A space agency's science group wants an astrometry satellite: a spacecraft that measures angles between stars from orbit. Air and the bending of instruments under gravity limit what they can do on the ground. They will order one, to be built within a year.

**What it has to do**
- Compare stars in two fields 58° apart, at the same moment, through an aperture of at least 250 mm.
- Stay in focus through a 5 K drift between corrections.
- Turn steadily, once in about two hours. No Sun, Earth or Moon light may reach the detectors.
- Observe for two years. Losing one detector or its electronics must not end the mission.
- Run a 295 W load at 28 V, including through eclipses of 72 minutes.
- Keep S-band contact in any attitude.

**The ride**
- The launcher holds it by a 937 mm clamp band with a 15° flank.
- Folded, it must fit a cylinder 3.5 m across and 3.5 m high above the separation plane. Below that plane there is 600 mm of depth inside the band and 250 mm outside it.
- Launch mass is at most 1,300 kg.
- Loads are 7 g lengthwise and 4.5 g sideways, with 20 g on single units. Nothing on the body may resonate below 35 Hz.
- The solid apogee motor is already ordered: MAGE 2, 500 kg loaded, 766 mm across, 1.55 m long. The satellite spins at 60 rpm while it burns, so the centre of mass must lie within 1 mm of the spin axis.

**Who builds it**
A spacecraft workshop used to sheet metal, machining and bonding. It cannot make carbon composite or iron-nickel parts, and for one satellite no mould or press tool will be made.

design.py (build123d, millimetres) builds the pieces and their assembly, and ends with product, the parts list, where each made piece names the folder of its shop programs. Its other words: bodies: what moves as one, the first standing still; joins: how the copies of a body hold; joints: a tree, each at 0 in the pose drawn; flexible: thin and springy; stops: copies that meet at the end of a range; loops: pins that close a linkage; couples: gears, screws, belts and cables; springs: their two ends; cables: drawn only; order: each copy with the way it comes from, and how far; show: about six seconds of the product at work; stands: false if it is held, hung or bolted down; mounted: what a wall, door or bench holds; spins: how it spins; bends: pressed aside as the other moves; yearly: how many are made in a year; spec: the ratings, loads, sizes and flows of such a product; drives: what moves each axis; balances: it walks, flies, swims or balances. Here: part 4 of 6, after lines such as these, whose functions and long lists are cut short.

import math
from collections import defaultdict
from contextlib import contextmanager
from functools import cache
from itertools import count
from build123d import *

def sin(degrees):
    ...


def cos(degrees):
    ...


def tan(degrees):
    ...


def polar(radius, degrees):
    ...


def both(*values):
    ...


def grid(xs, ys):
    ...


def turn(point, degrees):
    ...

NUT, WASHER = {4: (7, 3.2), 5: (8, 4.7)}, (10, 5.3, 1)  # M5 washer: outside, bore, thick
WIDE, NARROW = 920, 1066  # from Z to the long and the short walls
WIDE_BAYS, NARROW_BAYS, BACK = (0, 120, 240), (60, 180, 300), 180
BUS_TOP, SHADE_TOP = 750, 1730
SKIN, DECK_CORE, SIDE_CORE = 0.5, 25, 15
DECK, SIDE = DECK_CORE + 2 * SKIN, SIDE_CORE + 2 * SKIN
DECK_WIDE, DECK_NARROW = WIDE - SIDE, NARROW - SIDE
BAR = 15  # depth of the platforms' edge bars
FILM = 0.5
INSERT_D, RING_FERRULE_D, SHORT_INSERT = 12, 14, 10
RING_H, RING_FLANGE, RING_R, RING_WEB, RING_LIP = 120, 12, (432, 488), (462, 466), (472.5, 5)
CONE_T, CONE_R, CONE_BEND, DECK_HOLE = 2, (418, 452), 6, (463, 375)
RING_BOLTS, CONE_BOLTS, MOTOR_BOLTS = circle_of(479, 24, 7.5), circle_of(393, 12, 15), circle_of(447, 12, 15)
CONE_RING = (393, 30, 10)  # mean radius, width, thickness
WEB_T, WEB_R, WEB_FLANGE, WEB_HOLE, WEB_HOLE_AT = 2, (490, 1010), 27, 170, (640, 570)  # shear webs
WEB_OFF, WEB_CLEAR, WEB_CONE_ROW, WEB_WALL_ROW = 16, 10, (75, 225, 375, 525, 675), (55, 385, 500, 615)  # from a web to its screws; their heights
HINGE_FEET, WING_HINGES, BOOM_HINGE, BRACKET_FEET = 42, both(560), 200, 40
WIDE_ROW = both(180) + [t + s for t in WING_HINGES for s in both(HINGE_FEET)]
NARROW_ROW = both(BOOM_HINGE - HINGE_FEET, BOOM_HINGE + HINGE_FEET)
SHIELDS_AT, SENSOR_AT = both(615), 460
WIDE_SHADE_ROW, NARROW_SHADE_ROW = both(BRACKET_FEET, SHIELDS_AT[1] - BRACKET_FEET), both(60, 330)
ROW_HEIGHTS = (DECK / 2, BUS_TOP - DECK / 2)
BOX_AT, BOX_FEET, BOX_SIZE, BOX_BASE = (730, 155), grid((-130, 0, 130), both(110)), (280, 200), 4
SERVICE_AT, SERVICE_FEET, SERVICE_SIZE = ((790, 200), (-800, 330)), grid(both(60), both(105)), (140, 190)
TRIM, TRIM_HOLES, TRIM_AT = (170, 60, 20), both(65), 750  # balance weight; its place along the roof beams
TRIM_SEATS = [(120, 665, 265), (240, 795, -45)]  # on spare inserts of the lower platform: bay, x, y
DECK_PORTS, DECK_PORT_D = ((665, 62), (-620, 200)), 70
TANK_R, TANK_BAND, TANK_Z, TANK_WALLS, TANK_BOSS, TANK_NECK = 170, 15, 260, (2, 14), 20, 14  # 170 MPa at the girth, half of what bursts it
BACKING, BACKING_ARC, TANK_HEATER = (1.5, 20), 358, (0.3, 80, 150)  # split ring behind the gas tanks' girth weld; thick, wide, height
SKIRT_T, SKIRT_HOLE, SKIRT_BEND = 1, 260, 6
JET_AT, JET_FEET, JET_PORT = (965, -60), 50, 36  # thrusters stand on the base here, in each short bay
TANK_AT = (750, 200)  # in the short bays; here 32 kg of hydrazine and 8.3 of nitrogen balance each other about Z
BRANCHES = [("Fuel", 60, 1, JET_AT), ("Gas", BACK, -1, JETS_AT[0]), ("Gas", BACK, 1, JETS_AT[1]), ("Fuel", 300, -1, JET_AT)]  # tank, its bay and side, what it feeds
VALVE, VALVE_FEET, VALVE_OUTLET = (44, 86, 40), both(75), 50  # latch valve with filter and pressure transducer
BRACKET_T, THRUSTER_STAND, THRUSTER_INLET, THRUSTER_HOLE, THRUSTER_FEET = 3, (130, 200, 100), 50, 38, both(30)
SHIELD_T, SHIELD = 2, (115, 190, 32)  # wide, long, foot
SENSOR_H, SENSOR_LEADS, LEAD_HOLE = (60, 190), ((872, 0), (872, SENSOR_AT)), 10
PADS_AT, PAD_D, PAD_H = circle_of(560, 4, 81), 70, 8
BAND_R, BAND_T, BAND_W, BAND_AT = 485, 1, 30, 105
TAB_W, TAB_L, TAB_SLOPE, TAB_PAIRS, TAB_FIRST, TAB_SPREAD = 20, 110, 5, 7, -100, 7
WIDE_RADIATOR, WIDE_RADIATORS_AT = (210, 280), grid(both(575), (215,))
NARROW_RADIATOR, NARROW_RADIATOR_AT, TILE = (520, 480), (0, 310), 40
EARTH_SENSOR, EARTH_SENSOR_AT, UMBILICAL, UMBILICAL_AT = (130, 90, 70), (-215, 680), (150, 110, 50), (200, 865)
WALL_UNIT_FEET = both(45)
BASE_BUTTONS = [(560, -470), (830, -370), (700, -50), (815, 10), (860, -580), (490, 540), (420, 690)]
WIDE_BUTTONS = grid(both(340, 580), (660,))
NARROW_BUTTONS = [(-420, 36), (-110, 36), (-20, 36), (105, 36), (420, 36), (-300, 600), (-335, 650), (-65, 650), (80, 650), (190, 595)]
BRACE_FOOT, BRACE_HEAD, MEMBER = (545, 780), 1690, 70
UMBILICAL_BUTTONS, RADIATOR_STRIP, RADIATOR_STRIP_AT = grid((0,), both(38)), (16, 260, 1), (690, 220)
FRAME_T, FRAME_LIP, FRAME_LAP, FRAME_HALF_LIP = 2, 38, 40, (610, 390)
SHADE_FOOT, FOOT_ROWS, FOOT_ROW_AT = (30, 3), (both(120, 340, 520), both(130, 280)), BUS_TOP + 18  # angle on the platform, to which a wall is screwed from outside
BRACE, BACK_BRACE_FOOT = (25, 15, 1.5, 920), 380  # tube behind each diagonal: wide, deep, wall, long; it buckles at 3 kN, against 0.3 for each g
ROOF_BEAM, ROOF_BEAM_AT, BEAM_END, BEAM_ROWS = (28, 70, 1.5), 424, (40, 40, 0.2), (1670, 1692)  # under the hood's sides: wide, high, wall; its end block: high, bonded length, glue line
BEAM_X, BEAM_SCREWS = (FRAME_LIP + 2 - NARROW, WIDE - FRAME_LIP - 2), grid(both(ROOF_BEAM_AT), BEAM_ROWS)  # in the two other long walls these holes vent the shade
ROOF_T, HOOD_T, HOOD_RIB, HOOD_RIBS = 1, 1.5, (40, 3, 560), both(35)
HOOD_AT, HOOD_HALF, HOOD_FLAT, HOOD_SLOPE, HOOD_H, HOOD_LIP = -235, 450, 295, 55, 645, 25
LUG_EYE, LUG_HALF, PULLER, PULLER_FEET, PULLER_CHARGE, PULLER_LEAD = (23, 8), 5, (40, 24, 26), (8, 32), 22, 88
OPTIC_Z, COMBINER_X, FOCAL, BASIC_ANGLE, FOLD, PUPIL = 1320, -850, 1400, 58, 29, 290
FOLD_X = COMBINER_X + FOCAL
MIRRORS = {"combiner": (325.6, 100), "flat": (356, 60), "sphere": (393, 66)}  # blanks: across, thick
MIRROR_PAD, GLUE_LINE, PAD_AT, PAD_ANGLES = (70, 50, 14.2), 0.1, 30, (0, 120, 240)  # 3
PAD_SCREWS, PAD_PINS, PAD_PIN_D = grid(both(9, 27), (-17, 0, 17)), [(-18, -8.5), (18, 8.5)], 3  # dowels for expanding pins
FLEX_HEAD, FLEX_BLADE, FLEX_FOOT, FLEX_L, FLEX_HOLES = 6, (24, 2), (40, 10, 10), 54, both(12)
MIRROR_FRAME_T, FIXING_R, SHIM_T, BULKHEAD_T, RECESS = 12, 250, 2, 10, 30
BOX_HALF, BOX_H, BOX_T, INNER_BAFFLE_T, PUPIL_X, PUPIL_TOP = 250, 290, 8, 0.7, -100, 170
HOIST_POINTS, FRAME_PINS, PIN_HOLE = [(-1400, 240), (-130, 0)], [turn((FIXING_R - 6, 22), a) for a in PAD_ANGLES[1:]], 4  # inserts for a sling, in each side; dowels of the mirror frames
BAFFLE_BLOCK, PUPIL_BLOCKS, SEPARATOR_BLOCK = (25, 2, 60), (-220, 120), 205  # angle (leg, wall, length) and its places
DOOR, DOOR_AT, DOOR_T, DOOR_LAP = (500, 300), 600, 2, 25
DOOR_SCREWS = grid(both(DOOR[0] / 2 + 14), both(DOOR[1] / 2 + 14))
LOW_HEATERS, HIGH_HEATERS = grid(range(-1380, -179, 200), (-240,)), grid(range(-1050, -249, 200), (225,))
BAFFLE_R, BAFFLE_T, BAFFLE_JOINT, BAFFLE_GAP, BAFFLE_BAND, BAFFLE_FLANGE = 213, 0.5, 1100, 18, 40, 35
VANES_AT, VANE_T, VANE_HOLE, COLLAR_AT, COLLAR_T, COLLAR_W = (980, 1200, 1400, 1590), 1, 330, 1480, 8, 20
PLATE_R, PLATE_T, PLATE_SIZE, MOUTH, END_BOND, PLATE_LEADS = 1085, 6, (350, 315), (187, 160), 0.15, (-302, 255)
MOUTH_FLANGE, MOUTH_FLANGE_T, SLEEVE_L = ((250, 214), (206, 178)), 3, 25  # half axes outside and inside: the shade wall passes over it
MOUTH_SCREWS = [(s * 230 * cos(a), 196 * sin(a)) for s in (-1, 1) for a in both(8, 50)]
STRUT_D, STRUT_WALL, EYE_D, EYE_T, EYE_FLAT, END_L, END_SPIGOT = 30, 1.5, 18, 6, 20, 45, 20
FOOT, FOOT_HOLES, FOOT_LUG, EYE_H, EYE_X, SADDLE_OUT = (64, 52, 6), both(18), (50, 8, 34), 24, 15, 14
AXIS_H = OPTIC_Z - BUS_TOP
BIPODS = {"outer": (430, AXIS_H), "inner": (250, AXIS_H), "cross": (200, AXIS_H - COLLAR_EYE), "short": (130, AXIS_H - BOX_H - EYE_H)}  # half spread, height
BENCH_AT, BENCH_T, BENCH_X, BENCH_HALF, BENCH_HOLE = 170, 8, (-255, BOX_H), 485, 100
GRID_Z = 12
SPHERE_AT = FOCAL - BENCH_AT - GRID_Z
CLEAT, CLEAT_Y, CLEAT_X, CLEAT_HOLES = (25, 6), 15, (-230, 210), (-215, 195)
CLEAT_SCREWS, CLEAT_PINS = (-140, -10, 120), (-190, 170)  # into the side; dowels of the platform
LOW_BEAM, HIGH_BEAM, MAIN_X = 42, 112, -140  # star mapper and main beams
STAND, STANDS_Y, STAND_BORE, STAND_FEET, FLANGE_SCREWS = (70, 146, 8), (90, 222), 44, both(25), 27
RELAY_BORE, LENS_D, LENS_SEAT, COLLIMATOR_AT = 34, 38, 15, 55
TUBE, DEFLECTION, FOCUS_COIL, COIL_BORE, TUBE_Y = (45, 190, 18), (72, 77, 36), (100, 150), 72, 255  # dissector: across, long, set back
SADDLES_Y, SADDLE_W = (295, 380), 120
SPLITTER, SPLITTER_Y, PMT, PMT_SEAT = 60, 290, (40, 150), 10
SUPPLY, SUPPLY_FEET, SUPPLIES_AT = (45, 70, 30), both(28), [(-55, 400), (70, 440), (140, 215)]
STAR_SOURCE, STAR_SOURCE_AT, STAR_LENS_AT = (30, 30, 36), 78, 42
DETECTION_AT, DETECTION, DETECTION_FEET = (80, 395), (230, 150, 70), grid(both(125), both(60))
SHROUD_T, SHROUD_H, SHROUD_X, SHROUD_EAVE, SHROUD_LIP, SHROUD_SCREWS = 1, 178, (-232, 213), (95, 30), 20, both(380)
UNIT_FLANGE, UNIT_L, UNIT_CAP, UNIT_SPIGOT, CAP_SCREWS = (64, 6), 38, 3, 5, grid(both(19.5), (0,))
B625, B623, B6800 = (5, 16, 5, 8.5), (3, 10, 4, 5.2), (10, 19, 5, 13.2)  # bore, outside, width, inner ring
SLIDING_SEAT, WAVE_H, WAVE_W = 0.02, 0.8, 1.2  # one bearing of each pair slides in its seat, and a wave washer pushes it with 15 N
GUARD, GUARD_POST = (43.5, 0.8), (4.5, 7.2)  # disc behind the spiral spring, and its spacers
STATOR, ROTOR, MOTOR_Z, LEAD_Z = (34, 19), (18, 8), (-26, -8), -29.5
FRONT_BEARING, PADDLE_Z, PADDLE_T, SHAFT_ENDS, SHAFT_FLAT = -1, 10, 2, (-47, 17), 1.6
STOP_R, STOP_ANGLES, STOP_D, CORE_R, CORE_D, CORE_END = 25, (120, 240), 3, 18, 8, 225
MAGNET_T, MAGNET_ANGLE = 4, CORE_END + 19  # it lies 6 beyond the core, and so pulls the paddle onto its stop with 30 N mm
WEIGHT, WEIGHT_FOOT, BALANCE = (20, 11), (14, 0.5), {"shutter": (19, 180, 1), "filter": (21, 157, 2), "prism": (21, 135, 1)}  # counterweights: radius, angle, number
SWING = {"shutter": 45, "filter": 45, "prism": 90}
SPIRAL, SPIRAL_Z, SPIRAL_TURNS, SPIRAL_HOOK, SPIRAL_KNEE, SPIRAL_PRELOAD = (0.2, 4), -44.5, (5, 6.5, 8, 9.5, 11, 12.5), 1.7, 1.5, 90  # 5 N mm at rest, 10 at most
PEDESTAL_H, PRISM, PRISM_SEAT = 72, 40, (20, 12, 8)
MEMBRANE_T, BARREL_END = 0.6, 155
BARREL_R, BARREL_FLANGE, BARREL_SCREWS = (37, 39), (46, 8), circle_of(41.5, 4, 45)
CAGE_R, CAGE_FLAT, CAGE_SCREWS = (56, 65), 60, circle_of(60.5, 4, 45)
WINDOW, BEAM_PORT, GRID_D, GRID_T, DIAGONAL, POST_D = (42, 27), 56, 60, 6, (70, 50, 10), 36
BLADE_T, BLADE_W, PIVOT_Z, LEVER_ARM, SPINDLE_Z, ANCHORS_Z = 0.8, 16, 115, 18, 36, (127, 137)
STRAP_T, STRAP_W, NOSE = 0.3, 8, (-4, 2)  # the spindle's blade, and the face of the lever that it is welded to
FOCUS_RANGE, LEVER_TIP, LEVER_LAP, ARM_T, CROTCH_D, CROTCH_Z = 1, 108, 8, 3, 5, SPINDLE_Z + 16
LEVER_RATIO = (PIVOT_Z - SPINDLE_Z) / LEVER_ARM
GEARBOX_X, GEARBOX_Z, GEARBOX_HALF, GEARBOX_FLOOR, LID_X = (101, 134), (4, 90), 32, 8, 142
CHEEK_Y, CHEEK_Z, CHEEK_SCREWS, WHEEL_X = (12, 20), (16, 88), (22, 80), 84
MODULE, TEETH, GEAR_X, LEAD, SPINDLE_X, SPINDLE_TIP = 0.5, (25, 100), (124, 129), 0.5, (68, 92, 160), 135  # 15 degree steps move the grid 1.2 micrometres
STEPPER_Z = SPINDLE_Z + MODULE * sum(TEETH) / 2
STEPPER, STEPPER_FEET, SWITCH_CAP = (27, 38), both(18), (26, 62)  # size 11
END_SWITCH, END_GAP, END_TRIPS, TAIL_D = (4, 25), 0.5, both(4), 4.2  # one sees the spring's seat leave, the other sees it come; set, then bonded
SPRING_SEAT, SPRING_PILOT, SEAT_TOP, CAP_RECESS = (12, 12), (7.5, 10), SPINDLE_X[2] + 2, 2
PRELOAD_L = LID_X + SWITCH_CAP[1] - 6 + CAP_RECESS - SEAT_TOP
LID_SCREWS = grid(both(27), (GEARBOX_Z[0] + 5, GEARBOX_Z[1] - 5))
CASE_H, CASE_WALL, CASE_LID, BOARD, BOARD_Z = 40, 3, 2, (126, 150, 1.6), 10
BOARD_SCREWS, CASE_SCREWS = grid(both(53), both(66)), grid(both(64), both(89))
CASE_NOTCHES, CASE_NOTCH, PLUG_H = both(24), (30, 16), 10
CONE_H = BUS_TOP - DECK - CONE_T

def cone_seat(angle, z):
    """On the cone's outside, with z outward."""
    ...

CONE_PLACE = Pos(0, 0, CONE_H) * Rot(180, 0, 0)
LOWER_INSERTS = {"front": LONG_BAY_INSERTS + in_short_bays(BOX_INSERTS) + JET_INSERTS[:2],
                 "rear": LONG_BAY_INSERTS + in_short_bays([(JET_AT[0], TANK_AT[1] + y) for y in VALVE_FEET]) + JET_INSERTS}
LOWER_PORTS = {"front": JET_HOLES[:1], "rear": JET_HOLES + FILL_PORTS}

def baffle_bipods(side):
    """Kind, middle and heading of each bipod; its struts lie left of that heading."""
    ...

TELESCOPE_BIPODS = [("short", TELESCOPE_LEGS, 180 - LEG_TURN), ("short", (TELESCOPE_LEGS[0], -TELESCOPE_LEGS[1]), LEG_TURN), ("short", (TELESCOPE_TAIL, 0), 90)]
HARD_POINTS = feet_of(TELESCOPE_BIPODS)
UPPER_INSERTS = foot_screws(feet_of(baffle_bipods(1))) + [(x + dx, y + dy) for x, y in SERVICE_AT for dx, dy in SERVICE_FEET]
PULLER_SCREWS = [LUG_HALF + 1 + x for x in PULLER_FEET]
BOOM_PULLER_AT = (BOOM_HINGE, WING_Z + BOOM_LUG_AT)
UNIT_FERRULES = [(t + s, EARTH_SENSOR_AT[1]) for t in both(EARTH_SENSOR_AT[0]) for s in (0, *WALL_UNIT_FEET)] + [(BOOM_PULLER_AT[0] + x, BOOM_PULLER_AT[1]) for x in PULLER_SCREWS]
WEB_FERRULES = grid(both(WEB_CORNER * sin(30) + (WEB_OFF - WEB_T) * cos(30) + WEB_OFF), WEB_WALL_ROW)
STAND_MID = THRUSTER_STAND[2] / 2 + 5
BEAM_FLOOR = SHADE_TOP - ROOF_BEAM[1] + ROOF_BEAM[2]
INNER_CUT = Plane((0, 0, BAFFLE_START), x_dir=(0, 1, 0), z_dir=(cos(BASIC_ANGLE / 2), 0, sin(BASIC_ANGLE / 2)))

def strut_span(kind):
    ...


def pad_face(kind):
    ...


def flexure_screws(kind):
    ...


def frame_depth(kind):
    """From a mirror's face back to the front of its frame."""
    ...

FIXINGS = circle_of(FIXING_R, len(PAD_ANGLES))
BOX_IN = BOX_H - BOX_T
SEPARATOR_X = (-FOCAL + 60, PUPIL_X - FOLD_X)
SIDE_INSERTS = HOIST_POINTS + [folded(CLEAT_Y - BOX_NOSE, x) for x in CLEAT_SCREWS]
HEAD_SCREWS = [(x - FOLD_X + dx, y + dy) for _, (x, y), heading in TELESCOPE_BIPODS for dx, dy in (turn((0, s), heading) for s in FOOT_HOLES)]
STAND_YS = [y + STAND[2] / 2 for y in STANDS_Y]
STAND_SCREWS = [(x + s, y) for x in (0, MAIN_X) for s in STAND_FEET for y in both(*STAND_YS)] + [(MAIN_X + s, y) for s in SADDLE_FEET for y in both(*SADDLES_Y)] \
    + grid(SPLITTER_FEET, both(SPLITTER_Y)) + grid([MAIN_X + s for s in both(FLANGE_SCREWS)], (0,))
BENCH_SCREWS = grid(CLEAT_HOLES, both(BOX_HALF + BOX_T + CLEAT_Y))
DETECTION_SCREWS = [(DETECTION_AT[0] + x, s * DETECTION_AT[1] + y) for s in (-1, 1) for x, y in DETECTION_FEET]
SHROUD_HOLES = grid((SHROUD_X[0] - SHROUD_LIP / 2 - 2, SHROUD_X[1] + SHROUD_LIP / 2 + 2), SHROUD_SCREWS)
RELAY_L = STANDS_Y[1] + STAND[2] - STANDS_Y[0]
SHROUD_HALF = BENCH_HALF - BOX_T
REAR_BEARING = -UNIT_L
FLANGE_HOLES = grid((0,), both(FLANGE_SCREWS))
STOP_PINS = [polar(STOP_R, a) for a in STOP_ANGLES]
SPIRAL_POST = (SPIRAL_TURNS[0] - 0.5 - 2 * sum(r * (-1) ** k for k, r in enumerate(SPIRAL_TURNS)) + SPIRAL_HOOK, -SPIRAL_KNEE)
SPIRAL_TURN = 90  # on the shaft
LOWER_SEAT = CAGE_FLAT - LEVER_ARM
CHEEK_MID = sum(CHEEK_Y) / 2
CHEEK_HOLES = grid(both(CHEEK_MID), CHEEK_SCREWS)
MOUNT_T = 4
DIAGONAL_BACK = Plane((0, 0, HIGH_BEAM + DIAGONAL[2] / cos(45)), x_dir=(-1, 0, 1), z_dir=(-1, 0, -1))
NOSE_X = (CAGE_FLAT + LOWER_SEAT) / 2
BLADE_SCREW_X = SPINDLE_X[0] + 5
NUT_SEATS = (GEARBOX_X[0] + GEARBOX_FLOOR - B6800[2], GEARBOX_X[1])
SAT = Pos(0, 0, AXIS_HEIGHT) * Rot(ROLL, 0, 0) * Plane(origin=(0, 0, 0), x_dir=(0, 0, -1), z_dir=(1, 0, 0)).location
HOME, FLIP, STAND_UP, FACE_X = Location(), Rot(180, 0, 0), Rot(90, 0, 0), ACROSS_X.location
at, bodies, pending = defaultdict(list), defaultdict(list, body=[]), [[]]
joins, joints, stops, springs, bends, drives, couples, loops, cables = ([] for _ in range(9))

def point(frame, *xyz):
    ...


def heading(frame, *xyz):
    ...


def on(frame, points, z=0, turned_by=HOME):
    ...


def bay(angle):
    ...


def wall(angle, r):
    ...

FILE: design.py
def put(name, places, way=(0, 0, 1), travel=80, body="body", with_last=False, in_place=None, **held):
    """Adds copies that don't touch each other. They come from way, in their own frame; held names the joins, such as glue=[copies]."""
    copies, last_way = [], None
    for place in places if isinstance(places, list) else [places]:
        at[name].append(SAT * place)
        copy, comes = f"{name}-{len(at[name])}", heading(place, *way)
        copies.append(copy)
        bodies[body].append(copy)
        joins.extend([other, copy, kind] for kind, others in held.items() for other in ([others] if isinstance(others, str) else others))
        if with_last or comes == last_way:
            pending[-1][-1]["put"].append(copy)
        else:
            pending[-1].append({"put": [copy], **({"in_place": in_place} if in_place else {"from": comes, "travel": travel})})
        last_way = comes
    return copies if isinstance(places, list) else copies[0]


@contextmanager
def group(name, frame=HOME, way=(0, 0, 1), travel=300):
    """What is put inside is built aside, and then comes in as one."""
    pending.append([])
    yield
    steps = pending.pop()
    pending[-1] += [{"group": name, "steps": steps}, {"put": ["@" + name], "from": heading(frame, *way), "travel": travel}]


def screws(d, length, places, body="body", head="Screw"):
    return put(f"{head} M{d}x{length}", places, travel=length + 5, body=body)


def joint(name, kind, moves, frame, axis, limits=None, **more):
    joints.append({"name": name, "type": kind, "on": "body", "moves": moves, "at": point(frame, 0, 0, 0), "axis": heading(frame, *axis), **({"range": limits} if limits else {}), **more})


DOWN, FORWARD, AFT, LEFT, RIGHT = (0, 0, -1), (1, 0, 0), (-1, 0, 0), (0, 1, 0), (0, -1, 0)


# ---- Bus
def edge_bars(z, skins):
    for name, bays, r in (("Long edge bar", WIDE_BAYS, DECK_WIDE), ("Short edge bar", NARROW_BAYS, DECK_NARROW)):
        for angle in bays:
            yield put(name, bay(angle) * Pos(r - BAR / 2, 0, z + DECK / 2), glue=skins(name, angle))


def lay_inserts(places, core):
    inserts = put("Insert", places)
    plugs = put("Potting", places, in_place="poured", glue=core)
    joins.extend([insert, plug, "glue"] for insert, plug in zip(inserts, plugs))


def lay_lower_platform():
    sectors = list(zip(WIDE_BAYS, ("front", "rear", "rear"), ("Lower", "Rear lower", "Rear lower")))
    with group("lower platform", travel=900):
        under = [put(f"{name} skin", bay(a)) for a, _, name in sectors]
        cores = [put(f"{name} core", bay(a) * Pos(0, 0, SKIN), glue=skin) for (a, _, name), skin in zip(sectors, under)]
        bars = list(edge_bars(0, lambda name, a: sorted({under[a // 120], under[(a + 60) // 120 % 3]})))
        seams = [put("Lower seam bar", bay(a) * Pos(0, 0, DECK / 2), glue=[layer[j % 3] for layer in (under, cores) for j in (k, k + 1)]) for k, a in enumerate(NARROW_BAYS)]
        for (a, sector, _), core in zip(sectors, cores):
            lay_inserts(on(bay(a), LOWER_INSERTS[sector]), core)
        over = [put(f"{name} skin", bay(a) * Pos(0, 0, DECK - SKIN), glue=[cores[k], bars[k], bars[3 + k], bars[3 + (k + 2) % 3], seams[k], seams[k - 1]])
                for k, (a, _, name) in enumerate(sectors)]
        for (a, sector, _), core in zip(sectors, cores):
            put("Ring ferrule", on(bay(a), [p for p in RING_BOLTS if abs(p[1]) < p[0] * tan(60)] + list(SENSOR_LEADS)), glue=core)
            put("Jet port liner", on(bay(a), LOWER_PORTS[sector]), glue=core)
    screws(6, 40, on(HOME, RING_BOLTS, DECK))
    return under, over

def lay_upper_platform(webs):
    z, halves = BUS_TOP - DECK, (HOME, FLIP)
    with group("upper platform"):
        under = [put("Upper skin", Pos(0, 0, z + k * SKIN) * side, (0, 0, 1 - 2 * k), glue=[web for angle, web in webs.items() if (sin(angle) < 0) == k]) for k, side in enumerate(halves)]
        cores = [put("Upper core", Pos(0, 0, z + SKIN + k * DECK_CORE) * side, (0, 0, 1 - 2 * k), glue=under[k]) for k, side in enumerate(halves)]
        bars = list(edge_bars(z, lambda name, a: under if a % 180 == 0 else under[a > 180]))
        seams = [put(f"{kind} seam bar", bay(a) * Pos(0, 0, z + DECK / 2), glue=under + cores) for kind, a in (("Front", 0), ("Back", BACK))]
        for k, (side, s) in enumerate(zip(halves, (1, -1))):
            inside = put("Hard point", [Pos(x, s * y, z + DECK / 2) * bay(s * angle) for (x, y), angle in HARD_POINTS], glue=[under[k], cores[k]])
            lay_inserts(on(HOME, [(x, s * y) for x, y in UPPER_INSERTS], z), cores[k])
            put("Upper skin", Pos(0, 0, BUS_TOP - (1 - k) * SKIN) * side, (0, 0, 1 - 2 * k), glue=[cores[k], bars[0], bars[4], bars[1 + k], bars[3 + 2 * k], *seams, *inside])
        for core, s in zip(cores, (1, -1)):
            put("Ring ferrule", on(HOME, [p for p in CONE_BOLTS if s * p[1] > 0], z), glue=core)
            put("Port liner", on(HOME, [(x, s * y) for x, y in DECK_PORTS], z), glue=core)
    screws(6, 40, on(HOME, CONE_BOLTS, BUS_TOP))


def lay_web(angle, side, skin):
    """At either end of the long bay at this angle."""
    ray = angle + 30 * side
    face = bay(ray) * STAND_UP * (HOME if side > 0 else Rot(0, 180, 0)) * Pos(0, 0, -WEB_OFF)
    with group(f"web {ray}", travel=800):
        web = put("Shear web" if side > 0 else "Left shear web", face, glue=skin)
        clinch_nuts([cone_seat(ray, z) * Pos(0, 0, WEB_T) for z in WEB_CONE_ROW], web)
        clinch_nuts(on(wall(angle, DECK_WIDE), [(t, y) for t, y in WEB_FERRULES if t * side > 0], -WEB_T, FLIP), web)
        put("Edge grommet", face * Pos(side * WEB_HOLE_AT[0], WEB_HOLE_AT[1]), travel=10)
    screws(4, 8, [cone_seat(ray, z) * Pos(0, 0, -CONE_T) * FLIP for z in WEB_CONE_ROW], head="Button screw")
    pending[-1][-1] = {"put": pending[-1][-1]["put"], "path": [[150 * v for v in heading(bay(ray), *AFT)], [800 * v for v in heading(HOME, 0, 0, 1)]]}  # down the empty cone
    return ray, web


def lay_tank(kind, frame, skin):
    skirt, wall_t = put("Tank skirt", frame * Pos(0, 0, DECK + SKIRT_T), travel=800, glue=skin), TANK_WALLS[kind == "Gas"]
    middle, pole, number = frame * Pos(0, 0, TANK_Z), Pos(0, 0, TANK_BAND + TANK_R), len(at["Tank skirt"])
    with group(f"tank {number}", travel=800):
        low = put(f"{kind} tank half", middle * Pos(0, 0, wall_t - TANK_R - TANK_BAND))
        drain = put("Tank boss", middle * FLIP * pole, weld=low)
        if kind == "Gas":
            put("Backing ring", middle * Pos(0, 0, -BACKING[1] / 2), weld=low)
        with group(f"top of tank {number}"):
            boss = put("Tank boss", middle * pole)
            if kind == "Fuel":
                put("Pick-up pipe", middle, DOWN, 200, weld=boss)
            high = put(f"{kind} tank half", middle * FLIP * Pos(0, 0, wall_t - TANK_R - TANK_BAND), DOWN, 250, weld=[low, boss])
        put("Fill valve", middle * FLIP * pole * Pos(0, 0, TANK_NECK), weld=drain)
    put("Tank bond", middle * Pos(0, 0, -TANK_BAND), in_place="poured", glue=[skirt, low, high])
    if kind == "Fuel":
        put("Tank heater", frame * Pos(0, 0, TANK_HEATER[2]), travel=400, glue=skirt)
    return boss


def clinch_nuts(places, sheet):
    put("Clinch nut", places, travel=8, press=sheet)


def tank_frame(angle, side):
    """Its x points away from Z."""
    return bay(angle) * Pos(TANK_AT[0], side * TANK_AT[1]) * bay(side * math.degrees(math.atan2(TANK_AT[1], TANK_AT[0])))


def valve_frame(angle, side, port):
    return bay(angle) * Pos(JET_AT[0], side * TANK_AT[1]) * bay(math.copysign(90, port[1] - side * TANK_AT[1]))


def lay_propulsion(skins):
    """Tanks, pipes and stubs are all titanium, and every joint is an orbital weld. The system is proved at 1.5 times its pressure, and leak-tested with helium."""
    feet = grid(both(JET_FEET), (0,))
    for kind, angle, side, port in BRANCHES:
        base, seat, line = bay(angle) * Pos(*port, -FILM) * FLIP, valve_frame(angle, side, port), bay(angle) * Pos(TANK_AT[0], side * TANK_AT[1])
        if kind == "Gas":
            user = put("Gas jets", base, travel=150)
            screws(5, 16, on(base, feet, BOX_BASE))
        else:
            bracket = put("Thruster bracket", base * Pos(0, -STAND_MID, 0) * Rot(0, 0, 180) * STAND_UP, LEFT)
            clinch_nuts(on(base, grid(THRUSTER_FEET, (0,)), THRUSTER_STAND[1] - BRACKET_T, FLIP), bracket)
            screws(5, 16, on(base, feet, BRACKET_T))
            user = put("Thruster", base * Pos(0, 0, THRUSTER_STAND[1]), travel=320)
            screws(4, 10, on(base, grid(THRUSTER_FEET, (0,)), THRUSTER_STAND[1] + 4))
        valve = put(f"{kind} latch valve", seat * Pos(0, 0, DECK), travel=800)
        screws(5, 16, on(seat, grid(VALVE_FEET, (0,)), DECK + BOX_BASE))
        feed, outlet = "Long feed pipe" if side * port[1] < 0 else "Feed pipe", seat * Pos(VALVE_OUTLET, 0)
        pipes = {feed: (outlet, put(feed, outlet, travel=800, weld=[valve, user]))}
        boss = lay_tank(kind, tank_frame(angle, side), skins[(angle + 60 * side) // 120 % 3])
        pipes[f"{kind} pipe"] = (line, put(f"{kind} pipe", line, travel=800, weld=[boss, valve]))
        if kind == "Fuel":
            for name, (frame, copy) in pipes.items():
                put(f"{name} heater", frame, in_place="wound", glue=copy)


# The gyros and the transponder stand forward, beside the hydrazine tanks: they warm them, and outweigh the gas tanks at the back.
BUS_UNITS = {name: bay(a) * Pos(BOX_AT[0], s * BOX_AT[1], DECK) for name, a, s in (
    ("Battery-1", 0, 1), ("Battery-2", 0, -1), ("Power unit-1", 120, -1), ("Gyro package-1", 60, -1), ("Computer-1", 240, 1), ("Transponder-1", 300, 1))}
SERVICE_UNITS = {name: Pos(x, s * y, BUS_TOP) for name, (x, y), s in (
    ("Remote terminal", SERVICE_AT[0], 1), ("Drive case", SERVICE_AT[0], -1), ("Inverter", SERVICE_AT[1], 1), ("Thermal control box", SERVICE_AT[1], -1))}


def lay_puller(face, t, y, thick):
    put("Pin puller", face * Pos(t + LUG_HALF + 1, y, 0))
    screws(4, round(thick) + 6, on(face, [(t + x, y) for x in PULLER_SCREWS], -thick, FLIP))


def lay_wall_unit(name, seat, thick, length):
    unit = put(name, seat)
    screws(5, length, on(seat, grid(WALL_UNIT_FEET, (0,)), -thick, FLIP))
    return unit


def lay_side_panel(angle, size, r, row):
    """For hoisting, a bracket of the ground sling is screwed on in place of the four upper screws of each short wall: 0.95 kN a screw."""
    face = wall(angle, r)
    with group(f"side panel {angle}", face):
        inner = put(f"{size} side skin", face)
        core = put(f"{size} side core", face * Pos(0, 0, SKIN), glue=inner)
        outer = put(f"{size} side skin", face * Pos(0, 0, SIDE - SKIN), glue=core)
        put("Side ferrule", on(face, grid(row, ROW_HEIGHTS) + (UNIT_FERRULES if size == "Narrow" else WEB_FERRULES)), glue=core)
        outside = face * Pos(0, 0, SIDE)
        if angle == BACK:
            lay_puller(outside, *BOOM_PULLER_AT, SIDE)
        elif size == "Narrow":
            lay_wall_unit("Earth sensor", outside * Pos(math.copysign(EARTH_SENSOR_AT[0], BACK - angle), EARTH_SENSOR_AT[1]), SIDE, 25)
            put("Bay blanket", face * Pos(2 * TANK_AT[1] * (angle < BACK), 0) * Rot(0, 180, 0), glue=inner)
    hinges = {BACK: [BOOM_HINGE]}.get(angle, WING_HINGES if angle in WIDE_BAYS else [])
    screws(5, 25, on(face, [(t, y) for t, y in grid(row, ROW_HEIGHTS) if y > DECK or all(abs(t - h) != HINGE_FEET for h in hinges)], SIDE), head="Button screw")
    if size == "Wide":
        screws(4, 20, on(face, WEB_FERRULES, SIDE), head="Button screw")
    return outer


def lay_buttons(places, onto, body="body"):
    """The first and the last are metal and set in silver-filled epoxy: they earth the blanket."""
    put("Earth button", [places[0], places[-1]], body=body, glue=onto)
    put("Button", places[1:-1], body=body, glue=onto)


def dress(name, face, buttons, onto, turned_over=False, body="body"):
    """A blanket, held by bonded buttons. Its glue join is tape along its edges, which peels off."""
    put(name, face * (Pos(0, 0, FILM) * Rot(0, 180, 0) if turned_over else HOME), (0, 0, -1 if turned_over else 1), 250, body, glue=onto)
    lay_buttons(on(face, [(-x if turned_over else x, y) for x, y in buttons]), onto, body)


def lay_weight(seat, travel):
    put("Balance weight", seat, travel=travel)
    screws(5, 30, on(seat, grid(TRIM_HOLES, (0,)), TRIM[2]))


def lay_bus():
    put("Launcher ring", HOME)
    with group("thrust cone"):
        cone = put("Thrust cone", CONE_PLACE)
        put("Cone ring", Pos(0, 0, CONE_H - CONE_RING[2]), DOWN, 800, glue=cone)
    under, over = lay_lower_platform()
    for angle, skin, name in zip(WIDE_BAYS, under, ("front", "left", "right")):
        put(f"Base blanket {name}", bay(angle) * Pos(0, 0, -FILM), DOWN, 200, glue=skin)
        lay_buttons(on(bay(angle), BASE_BUTTONS, 0, FLIP), skin)
        pads = [p for p in PADS_AT if turn(p, -angle)[0] > math.hypot(*p) * cos(60)]
        put("Separation pad", on(HOME, pads, 0, FLIP), glue=skin)
    webs = dict(lay_web(angle, side, skin) for angle, skin in zip(WIDE_BAYS, over) for side in (-1, 1))
    lay_propulsion(over)
    for copy, frame in BUS_UNITS.items():
        put(copy[:-2], frame, travel=800)
        screws(5, 16, on(frame, BOX_FEET, BOX_BASE))
    for angle, x, y in TRIM_SEATS:
        lay_weight(bay(angle) * Pos(x, y, DECK), 800)
    lay_upper_platform(webs)
    for angle in WIDE_BAYS:
        skin, face = lay_side_panel(angle, "Wide", DECK_WIDE, WIDE_ROW), wall(angle, WIDE)
        put("Small radiator", on(face, WIDE_RADIATORS_AT), glue=skin)
        dress("Wide blanket", face, WIDE_BUTTONS, skin)
        put("Radiator strip", on(face, grid(both(RADIATOR_STRIP_AT[0]), RADIATOR_STRIP_AT[1:]), FILM), glue=f"Wide blanket-{angle // 120 + 1}")
    for angle in NARROW_BAYS:
        skin, face, side = lay_side_panel(angle, "Narrow", DECK_NARROW, NARROW_ROW), wall(angle, NARROW), -1 if angle < BACK else 1
        put("Large radiator", face * Pos(*NARROW_RADIATOR_AT), glue=skin)
        if angle == BACK:
            dress("Back blanket", face, NARROW_BUTTONS[:-1], skin)
        else:
            dress("Narrow blanket", face, NARROW_BUTTONS, skin, side < 0)


def lay_base_fittings():
    feet = grid((0,), both(BRACKET_FEET))
    for angle, t in grid(WIDE_BAYS, SHIELDS_AT):
        seat = bay(angle) * Pos(DECK_WIDE - BAR / 2, t, -FILM) * FLIP
        put("Plume shield", seat * Pos(SHIELD[2] - 12, 0, 0) * Rot(0, 0, -90) * STAND_UP, LEFT, 250)
        screws(5, 12, on(seat, feet, SHIELD_T))
    for name, angle, t in (("Sun sensor", WIDE_BAYS[0], 0), ("Tall sun sensor", WIDE_BAYS[2], SENSOR_AT)):
        seat = bay(angle) * Pos(DECK_WIDE - BAR / 2, t, -FILM) * FLIP
        put(name, seat, travel=250)
        screws(5, 16, on(seat, feet, BOX_BASE))
    put("Apogee motor", HOME, DOWN, 1600)
    screws(8, 25, on(HOME, MOTOR_BOLTS, -CONE_T - 2 * RING_FLANGE, FLIP))
    gold = put("Gold blanket", FLIP, travel=700, glue=[f"Base blanket {name}-1" for name in ("front", "left", "right")])
    band = put("Blanket band", FLIP * Pos(0, 0, BAND_AT), travel=600, glue=gold)
    angles = [TAB_FIRST + 360 * k / TAB_PAIRS + spread for k in range(TAB_PAIRS) for spread in both(TAB_SPREAD)]
    put("Blanket tab", [wall(angle, BAND_R + BAND_T) * Pos(0, -BAND_AT, 0) * bay(180) for angle in angles], glue=band)


# ---- Struts
def bipod_frame(middle, angle):
    return Pos(*middle, BUS_TOP) * Rot(0, 0, angle)


def strut_screws(kind, frame, points, length=14):
    heads = [frame * Pos(x, FOOT_LUG[1] / 2 + EYE_T, z) * Rot(-90, 0, 0) for x, z in points]
    if kind == "short":
        backs = [head * Pos(0, 0, -EYE_T - FOOT_LUG[1]) * FLIP for head in heads]
        put("Shoulder screw", heads, travel=25)
        put("Washer M5", backs, travel=12)
        put("Nut M5", [back * Pos(0, 0, WASHER[2]) for back in backs], travel=12)
    else:
        screws(6, length, heads)


def lay_bipod(kind, middle, angle):
    frame, (spread, high), span = bipod_frame(middle, angle), BIPODS[kind], strut_span(kind)
    for s in (-1, 1):
        put("Telescope foot" if kind == "short" else "Strut foot", frame * Pos(s * spread, 0, 0))
        screws(5, 20 if kind == "short" else 16, on(frame, grid((s * spread,), FOOT_HOLES), FOOT[2]))
        low = frame * Pos(s * (spread - EYE_X), (FOOT_LUG[1] + EYE_T) / 2, EYE_H) * Rot(0, -s * math.degrees(math.acos((high - EYE_H) / span)), 0)
        with group(f"strut {len(at['Strut end']) // 2 + 1}", low, LEFT, 25):
            shank = put(f"{kind.capitalize()} strut", low * Pos(0, 0, END_L))
            put("Strut end", low, DOWN, glue=shank)
            put("Strut end", low * Pos(0, 0, span) * Rot(0, 180, 0), DOWN, glue=shank)
        strut_screws(kind, frame, [(s * (spread - EYE_X), EYE_H)])


def screw_bipod_heads(bipods):
    for kind, middle, angle in bipods:
        strut_screws(kind, bipod_frame(middle, angle), grid(both(EYE_X), (BIPODS[kind][1],)), 12 if kind in ("outer", "inner") else 14)


# ---- Telescope
TELESCOPE = Pos(FOLD_X, 0, OPTIC_Z)
FOLDED = TELESCOPE * Rot(0, FOLD, 0)
LOOK_FORWARD = Plane((0, 0, 0), x_dir=(0, 0, 1), z_dir=(1, 0, 0)).location
FACES = {"combiner": TELESCOPE * Pos(-FOCAL, 0, 0) * LOOK_FORWARD, "sphere": FOLDED * Pos(-SPHERE_AT, 0, 0) * LOOK_FORWARD, "flat": TELESCOPE * Rot(0, FOLD / 2, 0) * LOOK_FORWARD * FLIP}
BENCH = FOLDED * Pos(BENCH_AT, 0, 0) * LOOK_FORWARD
ACTUATOR = BENCH * FACE_X
END_SWITCHES = [ACTUATOR * Pos(side * (SPRING_SEAT[0] / 2 + END_GAP), SPINDLE_Z, SEAT_TOP + trip) * Rot(0, 90 * side, 0) for side, trip in zip((-1, 1), END_TRIPS)]


def lay_mirror(kind, name):
    face, depth = FACES[kind], frame_depth(kind)
    put("Shim", on(face, FIXINGS, -depth), DOWN)
    with group(f"{kind} mirror", face, DOWN):
        glass = put(name, face)
        for angle in PAD_ANGLES:
            seat = face * bay(angle) * Pos(pad_face(kind), 0, PAD_AT - MIRRORS[kind][1]) * FACE_X
            pad = put("Mirror pad", seat, glue=glass)
            put("Dowel 3x14", on(seat, PAD_PINS, -8), press=pad)
            put("Flexure", seat)
            screws(4, 12, on(seat, PAD_SCREWS, FLEX_HEAD))
        holder = put(f"{kind.capitalize()} frame", face * Pos(0, 0, -depth - MIRROR_FRAME_T), DOWN)
        screws(5, 20, on(face, flexure_screws(kind), -depth - MIRROR_FRAME_T, FLIP))
    screws(5, 25, on(face, FIXINGS, -depth - MIRROR_FRAME_T, FLIP))
    put("Dowel 4x24", on(face, FRAME_PINS, -depth - MIRROR_FRAME_T), DOWN, 30, press=holder)


def bearing(size, place, way, body, **held):
    put(f"Bearing {size} outer ring", place, way, 50, **held)
    return put(f"Bearing {size} inner ring", place, body=body, with_last=True)


def lay_unit(name, kind, frame):
    """A two-position unit. Its spring holds the paddle on the first stop; the magnet holds it on the second."""
    swing = SWING[kind]
    with group(f"{name} unit", frame):
        housing = put("Unit housing", frame)
        pins = put("Dowel 3x12", on(frame, STOP_PINS, 0), press=housing)
        put("Magnet", frame * Pos(*polar(CORE_R, MAGNET_ANGLE), UNIT_FLANGE[1] - MAGNET_T), glue=housing)
        rings = [bearing(625, frame * Pos(0, 0, FRONT_BEARING), DOWN, name, press=housing)]
        stator = put("Stator", frame * Pos(0, 0, MOTOR_Z[0]), DOWN, glue=housing)
        with group(f"{name} shaft", frame, DOWN, 80):
            shaft = put("Unit shaft", frame, body=name)
            rotor = put("Rotor", frame * Pos(0, 0, MOTOR_Z[0]), body=name, glue=shaft)
        with group(f"{name} cap", frame, DOWN, 40):
            cap = put("Unit cap", frame)
            put("Wave washer 16", frame * Pos(0, 0, REAR_BEARING - WAVE_H), travel=20)
            rings.append(bearing(625, frame * Pos(0, 0, REAR_BEARING), (0, 0, 1), name))
            put("Dowel 3x10", frame * Pos(*turn(SPIRAL_POST, SPIRAL_TURN), -UNIT_L - 10), DOWN, press=cap)
        joins.extend([ring, shaft, "press"] for ring in rings)
        coil = frame * Pos(0, 0, SPIRAL_Z) * Rot(0, 0, SPIRAL_TURN) * FLIP
        spring, guard = put("Spiral spring", coil), -UNIT_L - UNIT_CAP - GUARD_POST[1]
        put("Guard spacer", on(frame, CAP_SCREWS, guard), DOWN, 20)
        put("Spring guard", frame * Pos(0, 0, guard - GUARD[1]), DOWN, 20)
        screws(2.5, 16, on(frame, CAP_SCREWS, guard - GUARD[1], FLIP))
        put("Paddle spacer", frame, travel=20, body=name)
        deck = frame * Pos(0, 0, PADDLE_Z)
        with group(f"{name} paddle", frame, travel=30):
            blade = put(f"{kind.capitalize()} paddle", deck, body=name)
            put("Iron core", frame * Pos(*polar(CORE_R, CORE_END - swing)), body=name, glue=blade)
            (radius, angle, number), under = BALANCE[kind], blade
            for k in range(number):
                under = put("Counterweight", deck * Pos(*polar(radius, angle), PADDLE_T + k * (WEIGHT[1] + WEIGHT_FOOT[1])), body=name, glue=under)
            if kind == "filter":
                for band, angle in (("Wide", 0), ("Narrow", -swing)):
                    put(f"{band} filter", deck * Pos(*polar(HIGH_BEAM - LOW_BEAM, angle), PADDLE_T), body=name, glue=blade)
        put("Nut M4", deck * Pos(0, 0, PADDLE_T), travel=15, body=name)
    screws(3, 12, on(frame, FLANGE_HOLES, UNIT_FLANGE[1]))
    if kind == "prism":
        seat = put("Prism seat", deck * Pos(0, 0, PADDLE_T), body=name, glue=blade)
        put("Switching prism", deck * Pos(0, 0, PADDLE_T + PRISM_SEAT[2]), body=name, glue=seat)
    joint(name, "hinge", name, frame, (0, 0, 1), [0, swing])
    stops.extend({"joint": name, "at": angle, "between": [blade, pin]} for angle, pin in zip((0, swing), pins))
    springs.append({"copy": spring, "from": ["body", point(coil, SPIRAL_POST[0], SPIRAL_KNEE - SPIRAL_HOOK, 0)], "to": [name, point(coil, -2, 0, 0)]})
    drives.append({"joint": name, "by": [stator, rotor], "rated": 0.03, "peak": 0.05, "speed": 180})


def unit_frame(x, y, z, out):
    return BENCH * Plane((x, y, z), x_dir=(0, 0, 1 if z == LOW_BEAM else -1), z_dir=(0, out, 0)).location


UNITS = {"prism": ("prism", BENCH * Pos(MAIN_X, 0, PEDESTAL_H))}
for number, s in ((1, 1), (2, -1)):
    UNITS[f"filter {number}"] = ("filter", unit_frame(MAIN_X, s * STANDS_Y[0], LOW_BEAM, -s))
    UNITS[f"main shutter {number}"] = ("shutter", unit_frame(MAIN_X, s * (STANDS_Y[1] + STAND[2]), LOW_BEAM, s))
    UNITS[f"mapper shutter {number}"] = ("shutter", unit_frame(0, s * (STANDS_Y[1] + STAND[2]), HIGH_BEAM, s))


def outward(x, y, z, s):
    return BENCH * Pos(x, s * y, z) * Rot(-90 * s, 0, 0)


def upright(x, y):
    return BENCH * Pos(x, y + STAND[2] / 2, 0) * STAND_UP


def lay_chain(number, s):
    """One of the two redundant detection chains. Relays and detectors are bonded once aligned, and are changed with their screwed stands."""
    for x, z, units, lenses in ((0, LOW_BEAM, ["mapper shutter"], ["Mapper lens"] * 2), (MAIN_X, HIGH_BEAM, ["filter", "main shutter"], ["Front relay lens", "Rear relay lens"])):
        axis = outward(x, STANDS_Y[0], z, s)
        with group(f"{units[-1]} relay {number}", BENCH):
            barrel = put("Relay tube", axis)
            put(lenses[0], axis * Pos(0, 0, LENS_SEAT) * FLIP, glue=barrel)
            put(lenses[1], axis * Pos(0, 0, RELAY_L - LENS_SEAT), glue=barrel)
            for y, way in zip(STAND_YS, (s, -s)):
                put("Relay stand", upright(x, s * y), (0, 0, way), glue=barrel)
            for unit in units:
                lay_unit(f"{unit} {number}", *UNITS[f"{unit} {number}"])
    with group(f"dissector {number}", BENCH):
        axis = outward(MAIN_X, TUBE_Y, HIGH_BEAM, s)
        coil = put("Focus coil", axis)
        yoke = put("Deflection coil", axis * Pos(0, 0, DEFLECTION[2]), travel=150, glue=coil)
        put("Dissector tube", axis * Pos(0, 0, TUBE[2]), travel=200, glue=yoke)
        for y, way in zip(SADDLES_Y, (s, -s)):
            put("Detector saddle", upright(MAIN_X, s * y), (0, 0, way), glue=coil)
    with group(f"star mapper {number}", BENCH):
        splitter = put("Splitter block", BENCH * Pos(0, s * SPLITTER_Y, 0))
        put("Dichroic", BENCH * Pos(0, s * SPLITTER_Y, LOW_BEAM - 18) * Rot(0, 0, 45 * s), glue=splitter)
        put("Photomultiplier", outward(0, SPLITTER_Y + SPLITTER / 2 - PMT_SEAT, LOW_BEAM, s), glue=splitter)
        put("Photomultiplier", BENCH * Pos(SPLITTER / 2 - PMT_SEAT, s * SPLITTER_Y, LOW_BEAM) * FACE_X, glue=splitter)


def lay_actuator():
    spindle = put("Spindle", ACTUATOR * Pos(0, SPINDLE_Z, 0), body="spindle")
    screws(2.5, 5, [BENCH * Pos(BLADE_SCREW_X, 0, SPINDLE_Z - STRAP_T / 2) * FLIP], "spindle")
    axle = put("Dowel 3x36", BENCH * Pos(WHEEL_X, 18, SPINDLE_Z) * STAND_UP, body="spindle", press=spindle)  # m6, and so tight in the wheels too
    for s in (-1, 1):
        put("Guide wheel", outward(WHEEL_X, CHEEK_MID - B623[2] / 2, SPINDLE_Z, s), body="spindle", press=axle)
        put("Actuator cheek", upright(0, s * CHEEK_MID), (0, 0, -s))
    housing = put("Actuator housing", ACTUATOR)
    screws(3, 55, on(ACTUATOR, CHEEK_HOLES, GEARBOX_X[0] + GEARBOX_FLOOR))
    axis = ACTUATOR * Pos(0, SPINDLE_Z, 0)
    rings = [bearing(6800, axis * Pos(0, 0, NUT_SEATS[0]), (0, 0, 1), "gear nut", press=housing)]
    nut = put("Gear nut", axis, body="gear nut")
    with group("actuator lid", ACTUATOR, travel=60):
        lid = put("Actuator lid", ACTUATOR)
        put("Wave washer 19", axis * Pos(0, 0, NUT_SEATS[1] + B6800[2]), DOWN, 20)
        rings.append(bearing(6800, axis * Pos(0, 0, NUT_SEATS[1]), DOWN, "gear nut"))
    joins.extend([ring, nut, "press"] for ring in rings)
    screws(3, 12, on(ACTUATOR, LID_SCREWS, LID_X))
    motor = ACTUATOR * Pos(0, STEPPER_Z, LID_X)
    with group("stepper", ACTUATOR, travel=60):
        case = put("Stepper", motor)
        shaft = put("Stepper shaft", motor, body="stepper", with_last=True)
        pinion = put("Pinion", motor * Pos(0, 0, GEAR_X[0] - 1 - LID_X) * Rot(0, 0, 90 / TEETH[0]), DOWN, body="stepper", press=shaft)
    screws(3, 8, on(motor, grid(STEPPER_FEET, (0,)), 3))
    put("Spring seat", axis * Pos(0, 0, SEAT_TOP), travel=20, body="spindle", glue=spindle)
    coil = put("Preload spring", axis * Pos(0, 0, SEAT_TOP), travel=20)
    springs.append({"copy": coil, "from": ["spindle", point(axis, 0, 0, SEAT_TOP)], "to": ["body", point(axis, 0, 0, SEAT_TOP + PRELOAD_L)]})
    cap = put("Switch cap", axis * Pos(0, 0, LID_X), glue=lid)
    put("End switch", END_SWITCHES, travel=20, glue=cap)
    stroke = round(FOCUS_RANGE * LEVER_RATIO, 1)
    joint("refocus", "slide", "spindle", axis * Pos(0, 0, WHEEL_X), (0, 0, 1), both(stroke))
    joint("gear nut", "hinge", "gear nut", axis * Pos(0, 0, GEAR_X[0]), (0, 0, 1))
    joint("stepper", "hinge", "stepper", motor, (0, 0, 1))
    couples.append({"follows": "gear nut", "drive": "refocus", "ratio": -360 / LEAD, "between": [nut, spindle]})
    couples.append({"follows": "stepper", "drive": "gear nut", "ratio": -TEETH[1] / TEETH[0], "between": [pinion, nut]})
    drives.append({"joint": "refocus", "by": [case, shaft], "rated": 60, "peak": 80, "speed": 0.5})  # the screw locks itself


def lay_refocus():
    put("Refocus foot", BENCH)
    with group("refocus unit", BENCH):
        cage = put("Refocus frame", BENCH)
        put("Collimator", BENCH * Pos(-COLLIMATOR_AT, 0, HIGH_BEAM) * Rot(0, -90, 0), travel=20, glue=cage)
        with group("grid barrel", BENCH, DOWN):
            put("Grid barrel", BENCH, body="barrel")
            with group("linkage", BENCH, FORWARD, 40):
                lever = put("Focus lever", BENCH, body="lever")
                pivot = put("Linkage blade", ACTUATOR * Pos(0, 0, CAGE_FLAT), weld=lever)  # all three blades are electron-beam welded
                link = put("Linkage blade", ACTUATOR * Pos(0, 0, LOWER_SEAT), DOWN, body="lever", weld=lever)
                strap = put("Spindle blade", BENCH * Pos(0, 0, SPINDLE_Z - STRAP_T / 2), DOWN, body="lever", weld=lever)
            screws(3, 5, on(ACTUATOR, grid((0,), ANCHORS_Z), LOWER_SEAT + BLADE_T), "barrel", "Button screw")
        screws(3, 5, on(ACTUATOR, grid((0,), ANCHORS_Z), CAGE_FLAT + BLADE_T), head="Button screw")
        membranes = {GRID_Z: put("Membrane", BENCH * Pos(0, 0, GRID_Z), DOWN)}
        with group("grid", BENCH, DOWN):
            mount = put("Grid mount", BENCH, body="barrel")
            glass = put("Grid", BENCH * Pos(0, 0, GRID_Z), body="barrel", glue=mount)
            put("Pick-off prism", [BENCH * Pos(0, 0, GRID_Z + GRID_T) * Rot(0, 0, a) for a in (0, 180)], body="barrel", glue=glass)
        screws(3, 12, on(BENCH, BARREL_SCREWS, GRID_Z - MOUNT_T, FLIP), "barrel")
        membranes[BARREL_END] = put("Membrane", BENCH * Pos(0, 0, BARREL_END))
        screws(4, 8, on(BENCH, CAGE_SCREWS, BARREL_END + MEMBRANE_T))
        with group("diagonal", BENCH, travel=100):
            post = put("Diagonal mount", BENCH, body="barrel")
            put("Diagonal mirror", BENCH * DIAGONAL_BACK.location, body="barrel", glue=post)
        screws(3, 10, on(BENCH, BARREL_SCREWS, BARREL_END + MEMBRANE_T + MOUNT_T), "barrel")
        lay_actuator()
    screws(4, 30, on(BENCH, CAGE_SCREWS, -BENCH_T, FLIP))
    springs.append({"copy": link, "from": ["lever", point(BENCH, LOWER_SEAT, 0, LEVER_TIP)], "to": ["barrel", point(BENCH, LOWER_SEAT, 0, ANCHORS_Z[1])]})
    springs.append({"copy": strap, "from": ["lever", point(BENCH, NOSE_X, 0, SPINDLE_Z)], "to": ["spindle", point(BENCH, BLADE_SCREW_X, 0, SPINDLE_Z)]})
    springs.extend({"copy": copy, "from": ["body", point(BENCH, CAGE_R[1] - 2, 0, z)], "to": ["barrel", point(BENCH, BARREL_R[1], 0, z)]} for z, copy in membranes.items())
    joint("lever", "hinge", "lever", BENCH * Pos(CAGE_FLAT, 0, PIVOT_Z), LEFT, both(round(math.degrees(FOCUS_RANGE / LEVER_ARM) + 0.1, 1)), flexes=pivot)
    joint("grid barrel", "slide", "barrel", BENCH * Pos(0, 0, LOW_BEAM), (0, 0, 1), both(FOCUS_RANGE))
    loops.append({"between": ["spindle", "lever"], "type": "slot", "at": point(BENCH, NOSE_X, 0, SPINDLE_Z), "axis": heading(BENCH, *LEFT), "along": heading(BENCH, 0, 0, 1)})
    loops.append({"between": ["barrel", "lever"], "type": "slot", "at": point(BENCH, LOWER_SEAT, 0, PIVOT_Z), "axis": heading(BENCH, *LEFT), "along": heading(BENCH, *FORWARD)})


def lay_focal_plane():
    with group("focal plane", BENCH):
        platform = put("Focal platform", BENCH * Pos(0, 0, -BENCH_T))
        lay_refocus()
        with group("prism stand", BENCH):
            put("Prism pedestal", BENCH * Pos(MAIN_X, 0, 0))
            lay_unit("prism", *UNITS["prism"])
        for number, s in ((1, 1), (2, -1)):
            lay_chain(number, s)
            for frame in on(BENCH, [(x, s * y) for x, y in SUPPLIES_AT]):
                put("Detector supply", frame, travel=200)
                screws(3, 10, on(frame, grid(SUPPLY_FEET, (0,)), BOX_BASE))
            put("Star source", BENCH * bay(90 - 90 * s) * Pos(0, STAR_SOURCE_AT, -BENCH_T) * FLIP, glue=platform)
        screws(4, 16, on(BENCH, STAND_SCREWS, -BENCH_T, FLIP))
        put("Detection box", on(BENCH, grid(DETECTION_AT[:1], both(DETECTION_AT[1])), -BENCH_T, FLIP))
        screws(5, 10, on(BENCH, DETECTION_SCREWS, -BENCH_T - BOX_BASE, FLIP))
    screws(5, 14, on(BENCH, BENCH_SCREWS))
    with group("focal cover", BENCH):
        shell = put("Focal cover", BENCH * Pos(0, 0, SHROUD_H - SHROUD_T))
        for y, way in ((BENCH_HALF, -1), (-SHROUD_HALF, 1)):
            put("Focal cover end", BENCH * Pos(0, y, 0) * STAND_UP, (0, 0, way), glue=shell)
    screws(4, 8, on(BENCH, SHROUD_HOLES, SHROUD_T))


def baffle_block(corner, one_leg, other_leg, between):
    put("Baffle block", TELESCOPE * Plane(corner, x_dir=Vector(one_leg).cross(Vector(other_leg)), z_dir=other_leg).location, (0, 1, 1), 40, glue=between)

def lay_telescope():
    for bipod in TELESCOPE_BIPODS:
        lay_bipod(*bipod)
    with group("telescope", travel=1200):
        floor = put("Telescope floor", TELESCOPE * Pos(0, 0, -BOX_H))
        for _, middle, angle in TELESCOPE_BIPODS:
            put("Telescope foot", bipod_frame(middle, angle) * Pos(0, 0, AXIS_H - BOX_H) * FLIP)
        screws(5, 20, on(TELESCOPE, HEAD_SCREWS, -BOX_H - FOOT[2], FLIP))
        put("Nut M5", on(TELESCOPE, HEAD_SCREWS, -BOX_IN), travel=15)
        sides = [put("Telescope side", TELESCOPE * Pos(0, BOX_HALF + BOX_T, 0) * STAND_UP, DOWN, glue=floor)]
        pupil = put("Pupil baffle", TELESCOPE * Pos(SEPARATOR_X[1], 0, 0) * LOOK_FORWARD, FORWARD, 1200)
        separator, bulkheads = put("Separator baffle", TELESCOPE, travel=1200), []
        for kind, face in FACES.items():
            with group(f"{kind} bulkhead", way=RIGHT, travel=600):
                bulkheads.append(put("Fold bulkhead" if kind == "flat" else "End bulkhead", face * Pos(0, 0, SHIM_T - frame_depth(kind)), glue=sides + [floor] * (kind == "combiner")))
                put("Short insert", on(face, FIXINGS, SHIM_T - frame_depth(kind)), glue=bulkheads[-1])
        sides.append(put("Telescope side", TELESCOPE * Pos(0, -BOX_HALF, 0) * STAND_UP, glue=[floor, *bulkheads]))
        for side, s in zip(sides, (1, -1)):
            put("Short insert", [TELESCOPE * Pos(x, s * (BOX_HALF + BOX_T), z) * Rot(90 * s, 0, 0) for x, z in SIDE_INSERTS], DOWN, glue=side)
            for z in PUPIL_BLOCKS:
                baffle_block((SEPARATOR_X[1] + INNER_BAFFLE_T, s * BOX_HALF, z), (0, -s, 0), FORWARD, [pupil, side])
            for z, up in ((0, -1), (INNER_BAFFLE_T, 1)):
                baffle_block((SEPARATOR_X[0] + BAFFLE_BLOCK[2] / 2, s * BOX_HALF, z), (0, -s, 0), (0, 0, up), [separator, side])
                baffle_block((SEPARATOR_X[1], s * SEPARATOR_BLOCK, z), AFT, (0, 0, up), [separator, pupil])
        put("Telescope roof", TELESCOPE * Pos(0, 0, BOX_IN), AFT, 500, glue=sides)
        put("Telescope throat", FOLDED * Pos(0, 0, -BOX_H), AFT, 300, glue=sides)
        for kind, name in (("combiner", "Beam combiner"), ("flat", "Folding mirror"), ("sphere", "Spherical mirror")):
            lay_mirror(kind, name)
        top = put("Telescope top", FOLDED * Pos(0, 0, BOX_IN), glue=sides)
        put("Short insert", on(FOLDED * Pos(-DOOR_AT, 0, 0), DOOR_SCREWS, BOX_H - SHORT_INSERT), glue=top)
        put("Telescope door", FOLDED * Pos(-DOOR_AT, 0, BOX_H))
        screws(5, 12, on(FOLDED * Pos(-DOOR_AT, 0, 0), DOOR_SCREWS, BOX_H + DOOR_T))
        for kind in ("combiner", "sphere"):
            put("Mirror cover", FACES[kind] * Pos(0, 0, -frame_depth(kind) - RECESS) * FLIP, glue=sides)  # taped, so that it comes off
        for side, s in zip(sides, (1, -1)):
            for frame, row in ((TELESCOPE, LOW_HEATERS), (FOLDED, HIGH_HEATERS)):
                put("Heater mat", [frame * Pos(x, s * (BOX_HALF + BOX_T), z) * Rot(-90 * s, 0, 0) for x, z in row], glue=side)
            seat = BENCH * Pos((s < 0) * sum(CLEAT_X), -s * (BOX_HALF + BOX_T), -BENCH_T) * (FLIP if s > 0 else Rot(0, 180, 0))
            cleat = put("Bench cleat", seat, LEFT, glue=side)
            screws(5, 14, [seat * Pos(x, CLEAT[1], CLEAT_Y) * Rot(-90, 0, 0) for x in CLEAT_SCREWS])
            put("Dowel 4x12", seat * Pos(CLEAT_PINS[1], CLEAT_Y, -CLEAT[1]), DOWN, 20, press=cleat)
        lay_focal_plane()
    screw_bipod_heads(TELESCOPE_BIPODS)


def beam_frame(side):
    angle = BASIC_ANGLE / 2
    return Plane((COMBINER_X, 0, OPTIC_Z), x_dir=(-sin(angle), side * cos(angle), 0), z_dir=(cos(angle), side * sin(angle), 0)).location


def lay_vane(place, travel, shell):
    vane = put("Baffle vane", place, travel=travel)
    put("Vane bond", place, in_place="poured", glue=[vane, shell])


def lay_baffle(side):
    bipods, frame = baffle_bipods(side), beam_frame(side)
    for bipod in bipods:
        lay_bipod(*bipod)
    with group(f"baffle {side}", travel=1200):
        inner = put("Inner baffle tube", frame)
        lay_vane(frame * Pos(0, 0, VANES_AT[0]), 200, inner)
        band = put("Baffle band", frame * Pos(0, 0, BAFFLE_JOINT - BAFFLE_BAND / 2), glue=inner)
        outer = put("Outer baffle tube", frame, glue=band)
        for s in VANES_AT[1:]:
            lay_vane(frame * Pos(0, 0, s), 800, outer)
        put("Baffle flange", frame * INNER_CUT.location * Pos(0, 0, -END_BOND - VANE_T), DOWN, glue=inner)
        ring = bipod_frame(*bipods[2][1:]) * Pos(0, COLLAR_T / 2, AXIS_H) * STAND_UP
        collar = put("Baffle collar", ring, DOWN, 500)
        put("Collar bond", ring, in_place="poured", glue=[collar, outer])
        with group(f"mouth {side}", frame, travel=60):
            seat = mouth(60 * side, -side) * Pos(0, 0, -PLATE_T - MOUTH_FLANGE_T)
            rim = put("Mouth flange", seat)
            clinch_nuts(on(seat, MOUTH_SCREWS, 0, FLIP), rim)
            put("Mouth sleeve", frame, DOWN, 300, weld=rim, glue=outer)  # TIG, stitched from inside
        for (_, middle, angle), onto in zip(bipods, (inner, outer)):
            put("Strut saddle", bipod_frame(middle, angle) * Pos(0, FOOT_LUG[1] / 2, AXIS_H), LEFT, glue=onto)
    screw_bipod_heads(bipods)


def lay_service_units():
    for name, frame in SERVICE_UNITS.items():
        put(name, frame)
        screws(5, 16, on(frame, SERVICE_FEET, BOX_BASE))
    case = SERVICE_UNITS["Drive case"]
    put("Drive board", case * Pos(0, 0, BOARD_Z))
    screws(3, 8, on(case, BOARD_SCREWS, BOARD_Z + BOARD[2]))
    put("Case socket", [case * bay(angle) * Pos(x, SERVICE_SIZE[1] / 2, CASE_H - CASE_NOTCH[1]) for angle, x in grid((0, 180), CASE_NOTCHES)], glue="Drive case-1")
    put("Drive lid", case * Pos(0, 0, CASE_H))
    screws(3, 8, on(case, CASE_SCREWS, CASE_H + CASE_LID))


# ---- Shade
HOOD = Pos(HOOD_AT, 0, SHADE_TOP + ROOF_T)
MAST = HOOD * Pos(0, 0, HOOD_H)


def lay_shade_feet():
    for name, bays, r, deck_row, kind in (("Long", WIDE_BAYS, WIDE, WIDE_SHADE_ROW, 0), ("Short", NARROW_BAYS, NARROW, NARROW_SHADE_ROW, 1)):
        for angle in bays:
            seat = wall(angle, r - FRAME_T) * Pos(0, BUS_TOP) * Rot(0, 180, 0)
            with group(f"shade foot {angle}"):
                foot = put(f"{name} shade foot", seat)
                clinch_nuts(on(seat, grid(FOOT_ROWS[kind], (FOOT_ROW_AT - BUS_TOP,)), SHADE_FOOT[1]), foot)
            screws(5, 12, on(bay(angle), grid((r - SIDE - BAR / 2,), deck_row), BUS_TOP + SHADE_FOOT[1]))


def lay_braces(face, foot, frame):
    slope = math.degrees(math.atan2(BRACE_HEAD - BRACE_FOOT[1], foot))
    put("Shade brace", [face * Pos(s * foot / 2, (BRACE_FOOT[1] + BRACE_HEAD) / 2, -FRAME_T - BRACE[1] / 2) * bay(-s * slope) for s in (-1, 1)], DOWN, glue=frame)


def lay_roof_beams():
    beams = []
    for y in both(ROOF_BEAM_AT):
        with group(f"roof beam {y}", way=FORWARD):
            beams.append(put("Roof beam", Pos(0, y, SHADE_TOP - ROOF_BEAM[1] / 2)))
            put("Beam end", [wall(0, WIDE - FRAME_T) * Pos(y, BEAM_FLOOR), wall(BACK, NARROW - FRAME_T) * Pos(-y, BEAM_FLOOR)], glue=beams[-1])
            sides = [Pos(TRIM_AT, y, SHADE_TOP - ROOF_BEAM[1] / 2) * Rot(angle, 0, 0) * Pos(0, 0, ROOF_BEAM[0] / 2) for angle in both(90)]
            put("Beam ferrule", on(sides[0], grid(TRIM_HOLES, (0,)), -ROOF_BEAM[0]), glue=beams[-1])
            for seat in sides:
                lay_weight(seat, 80)
    screws(5, 12, on(wall(BACK, NARROW), BEAM_SCREWS), head="Button screw")
    return beams
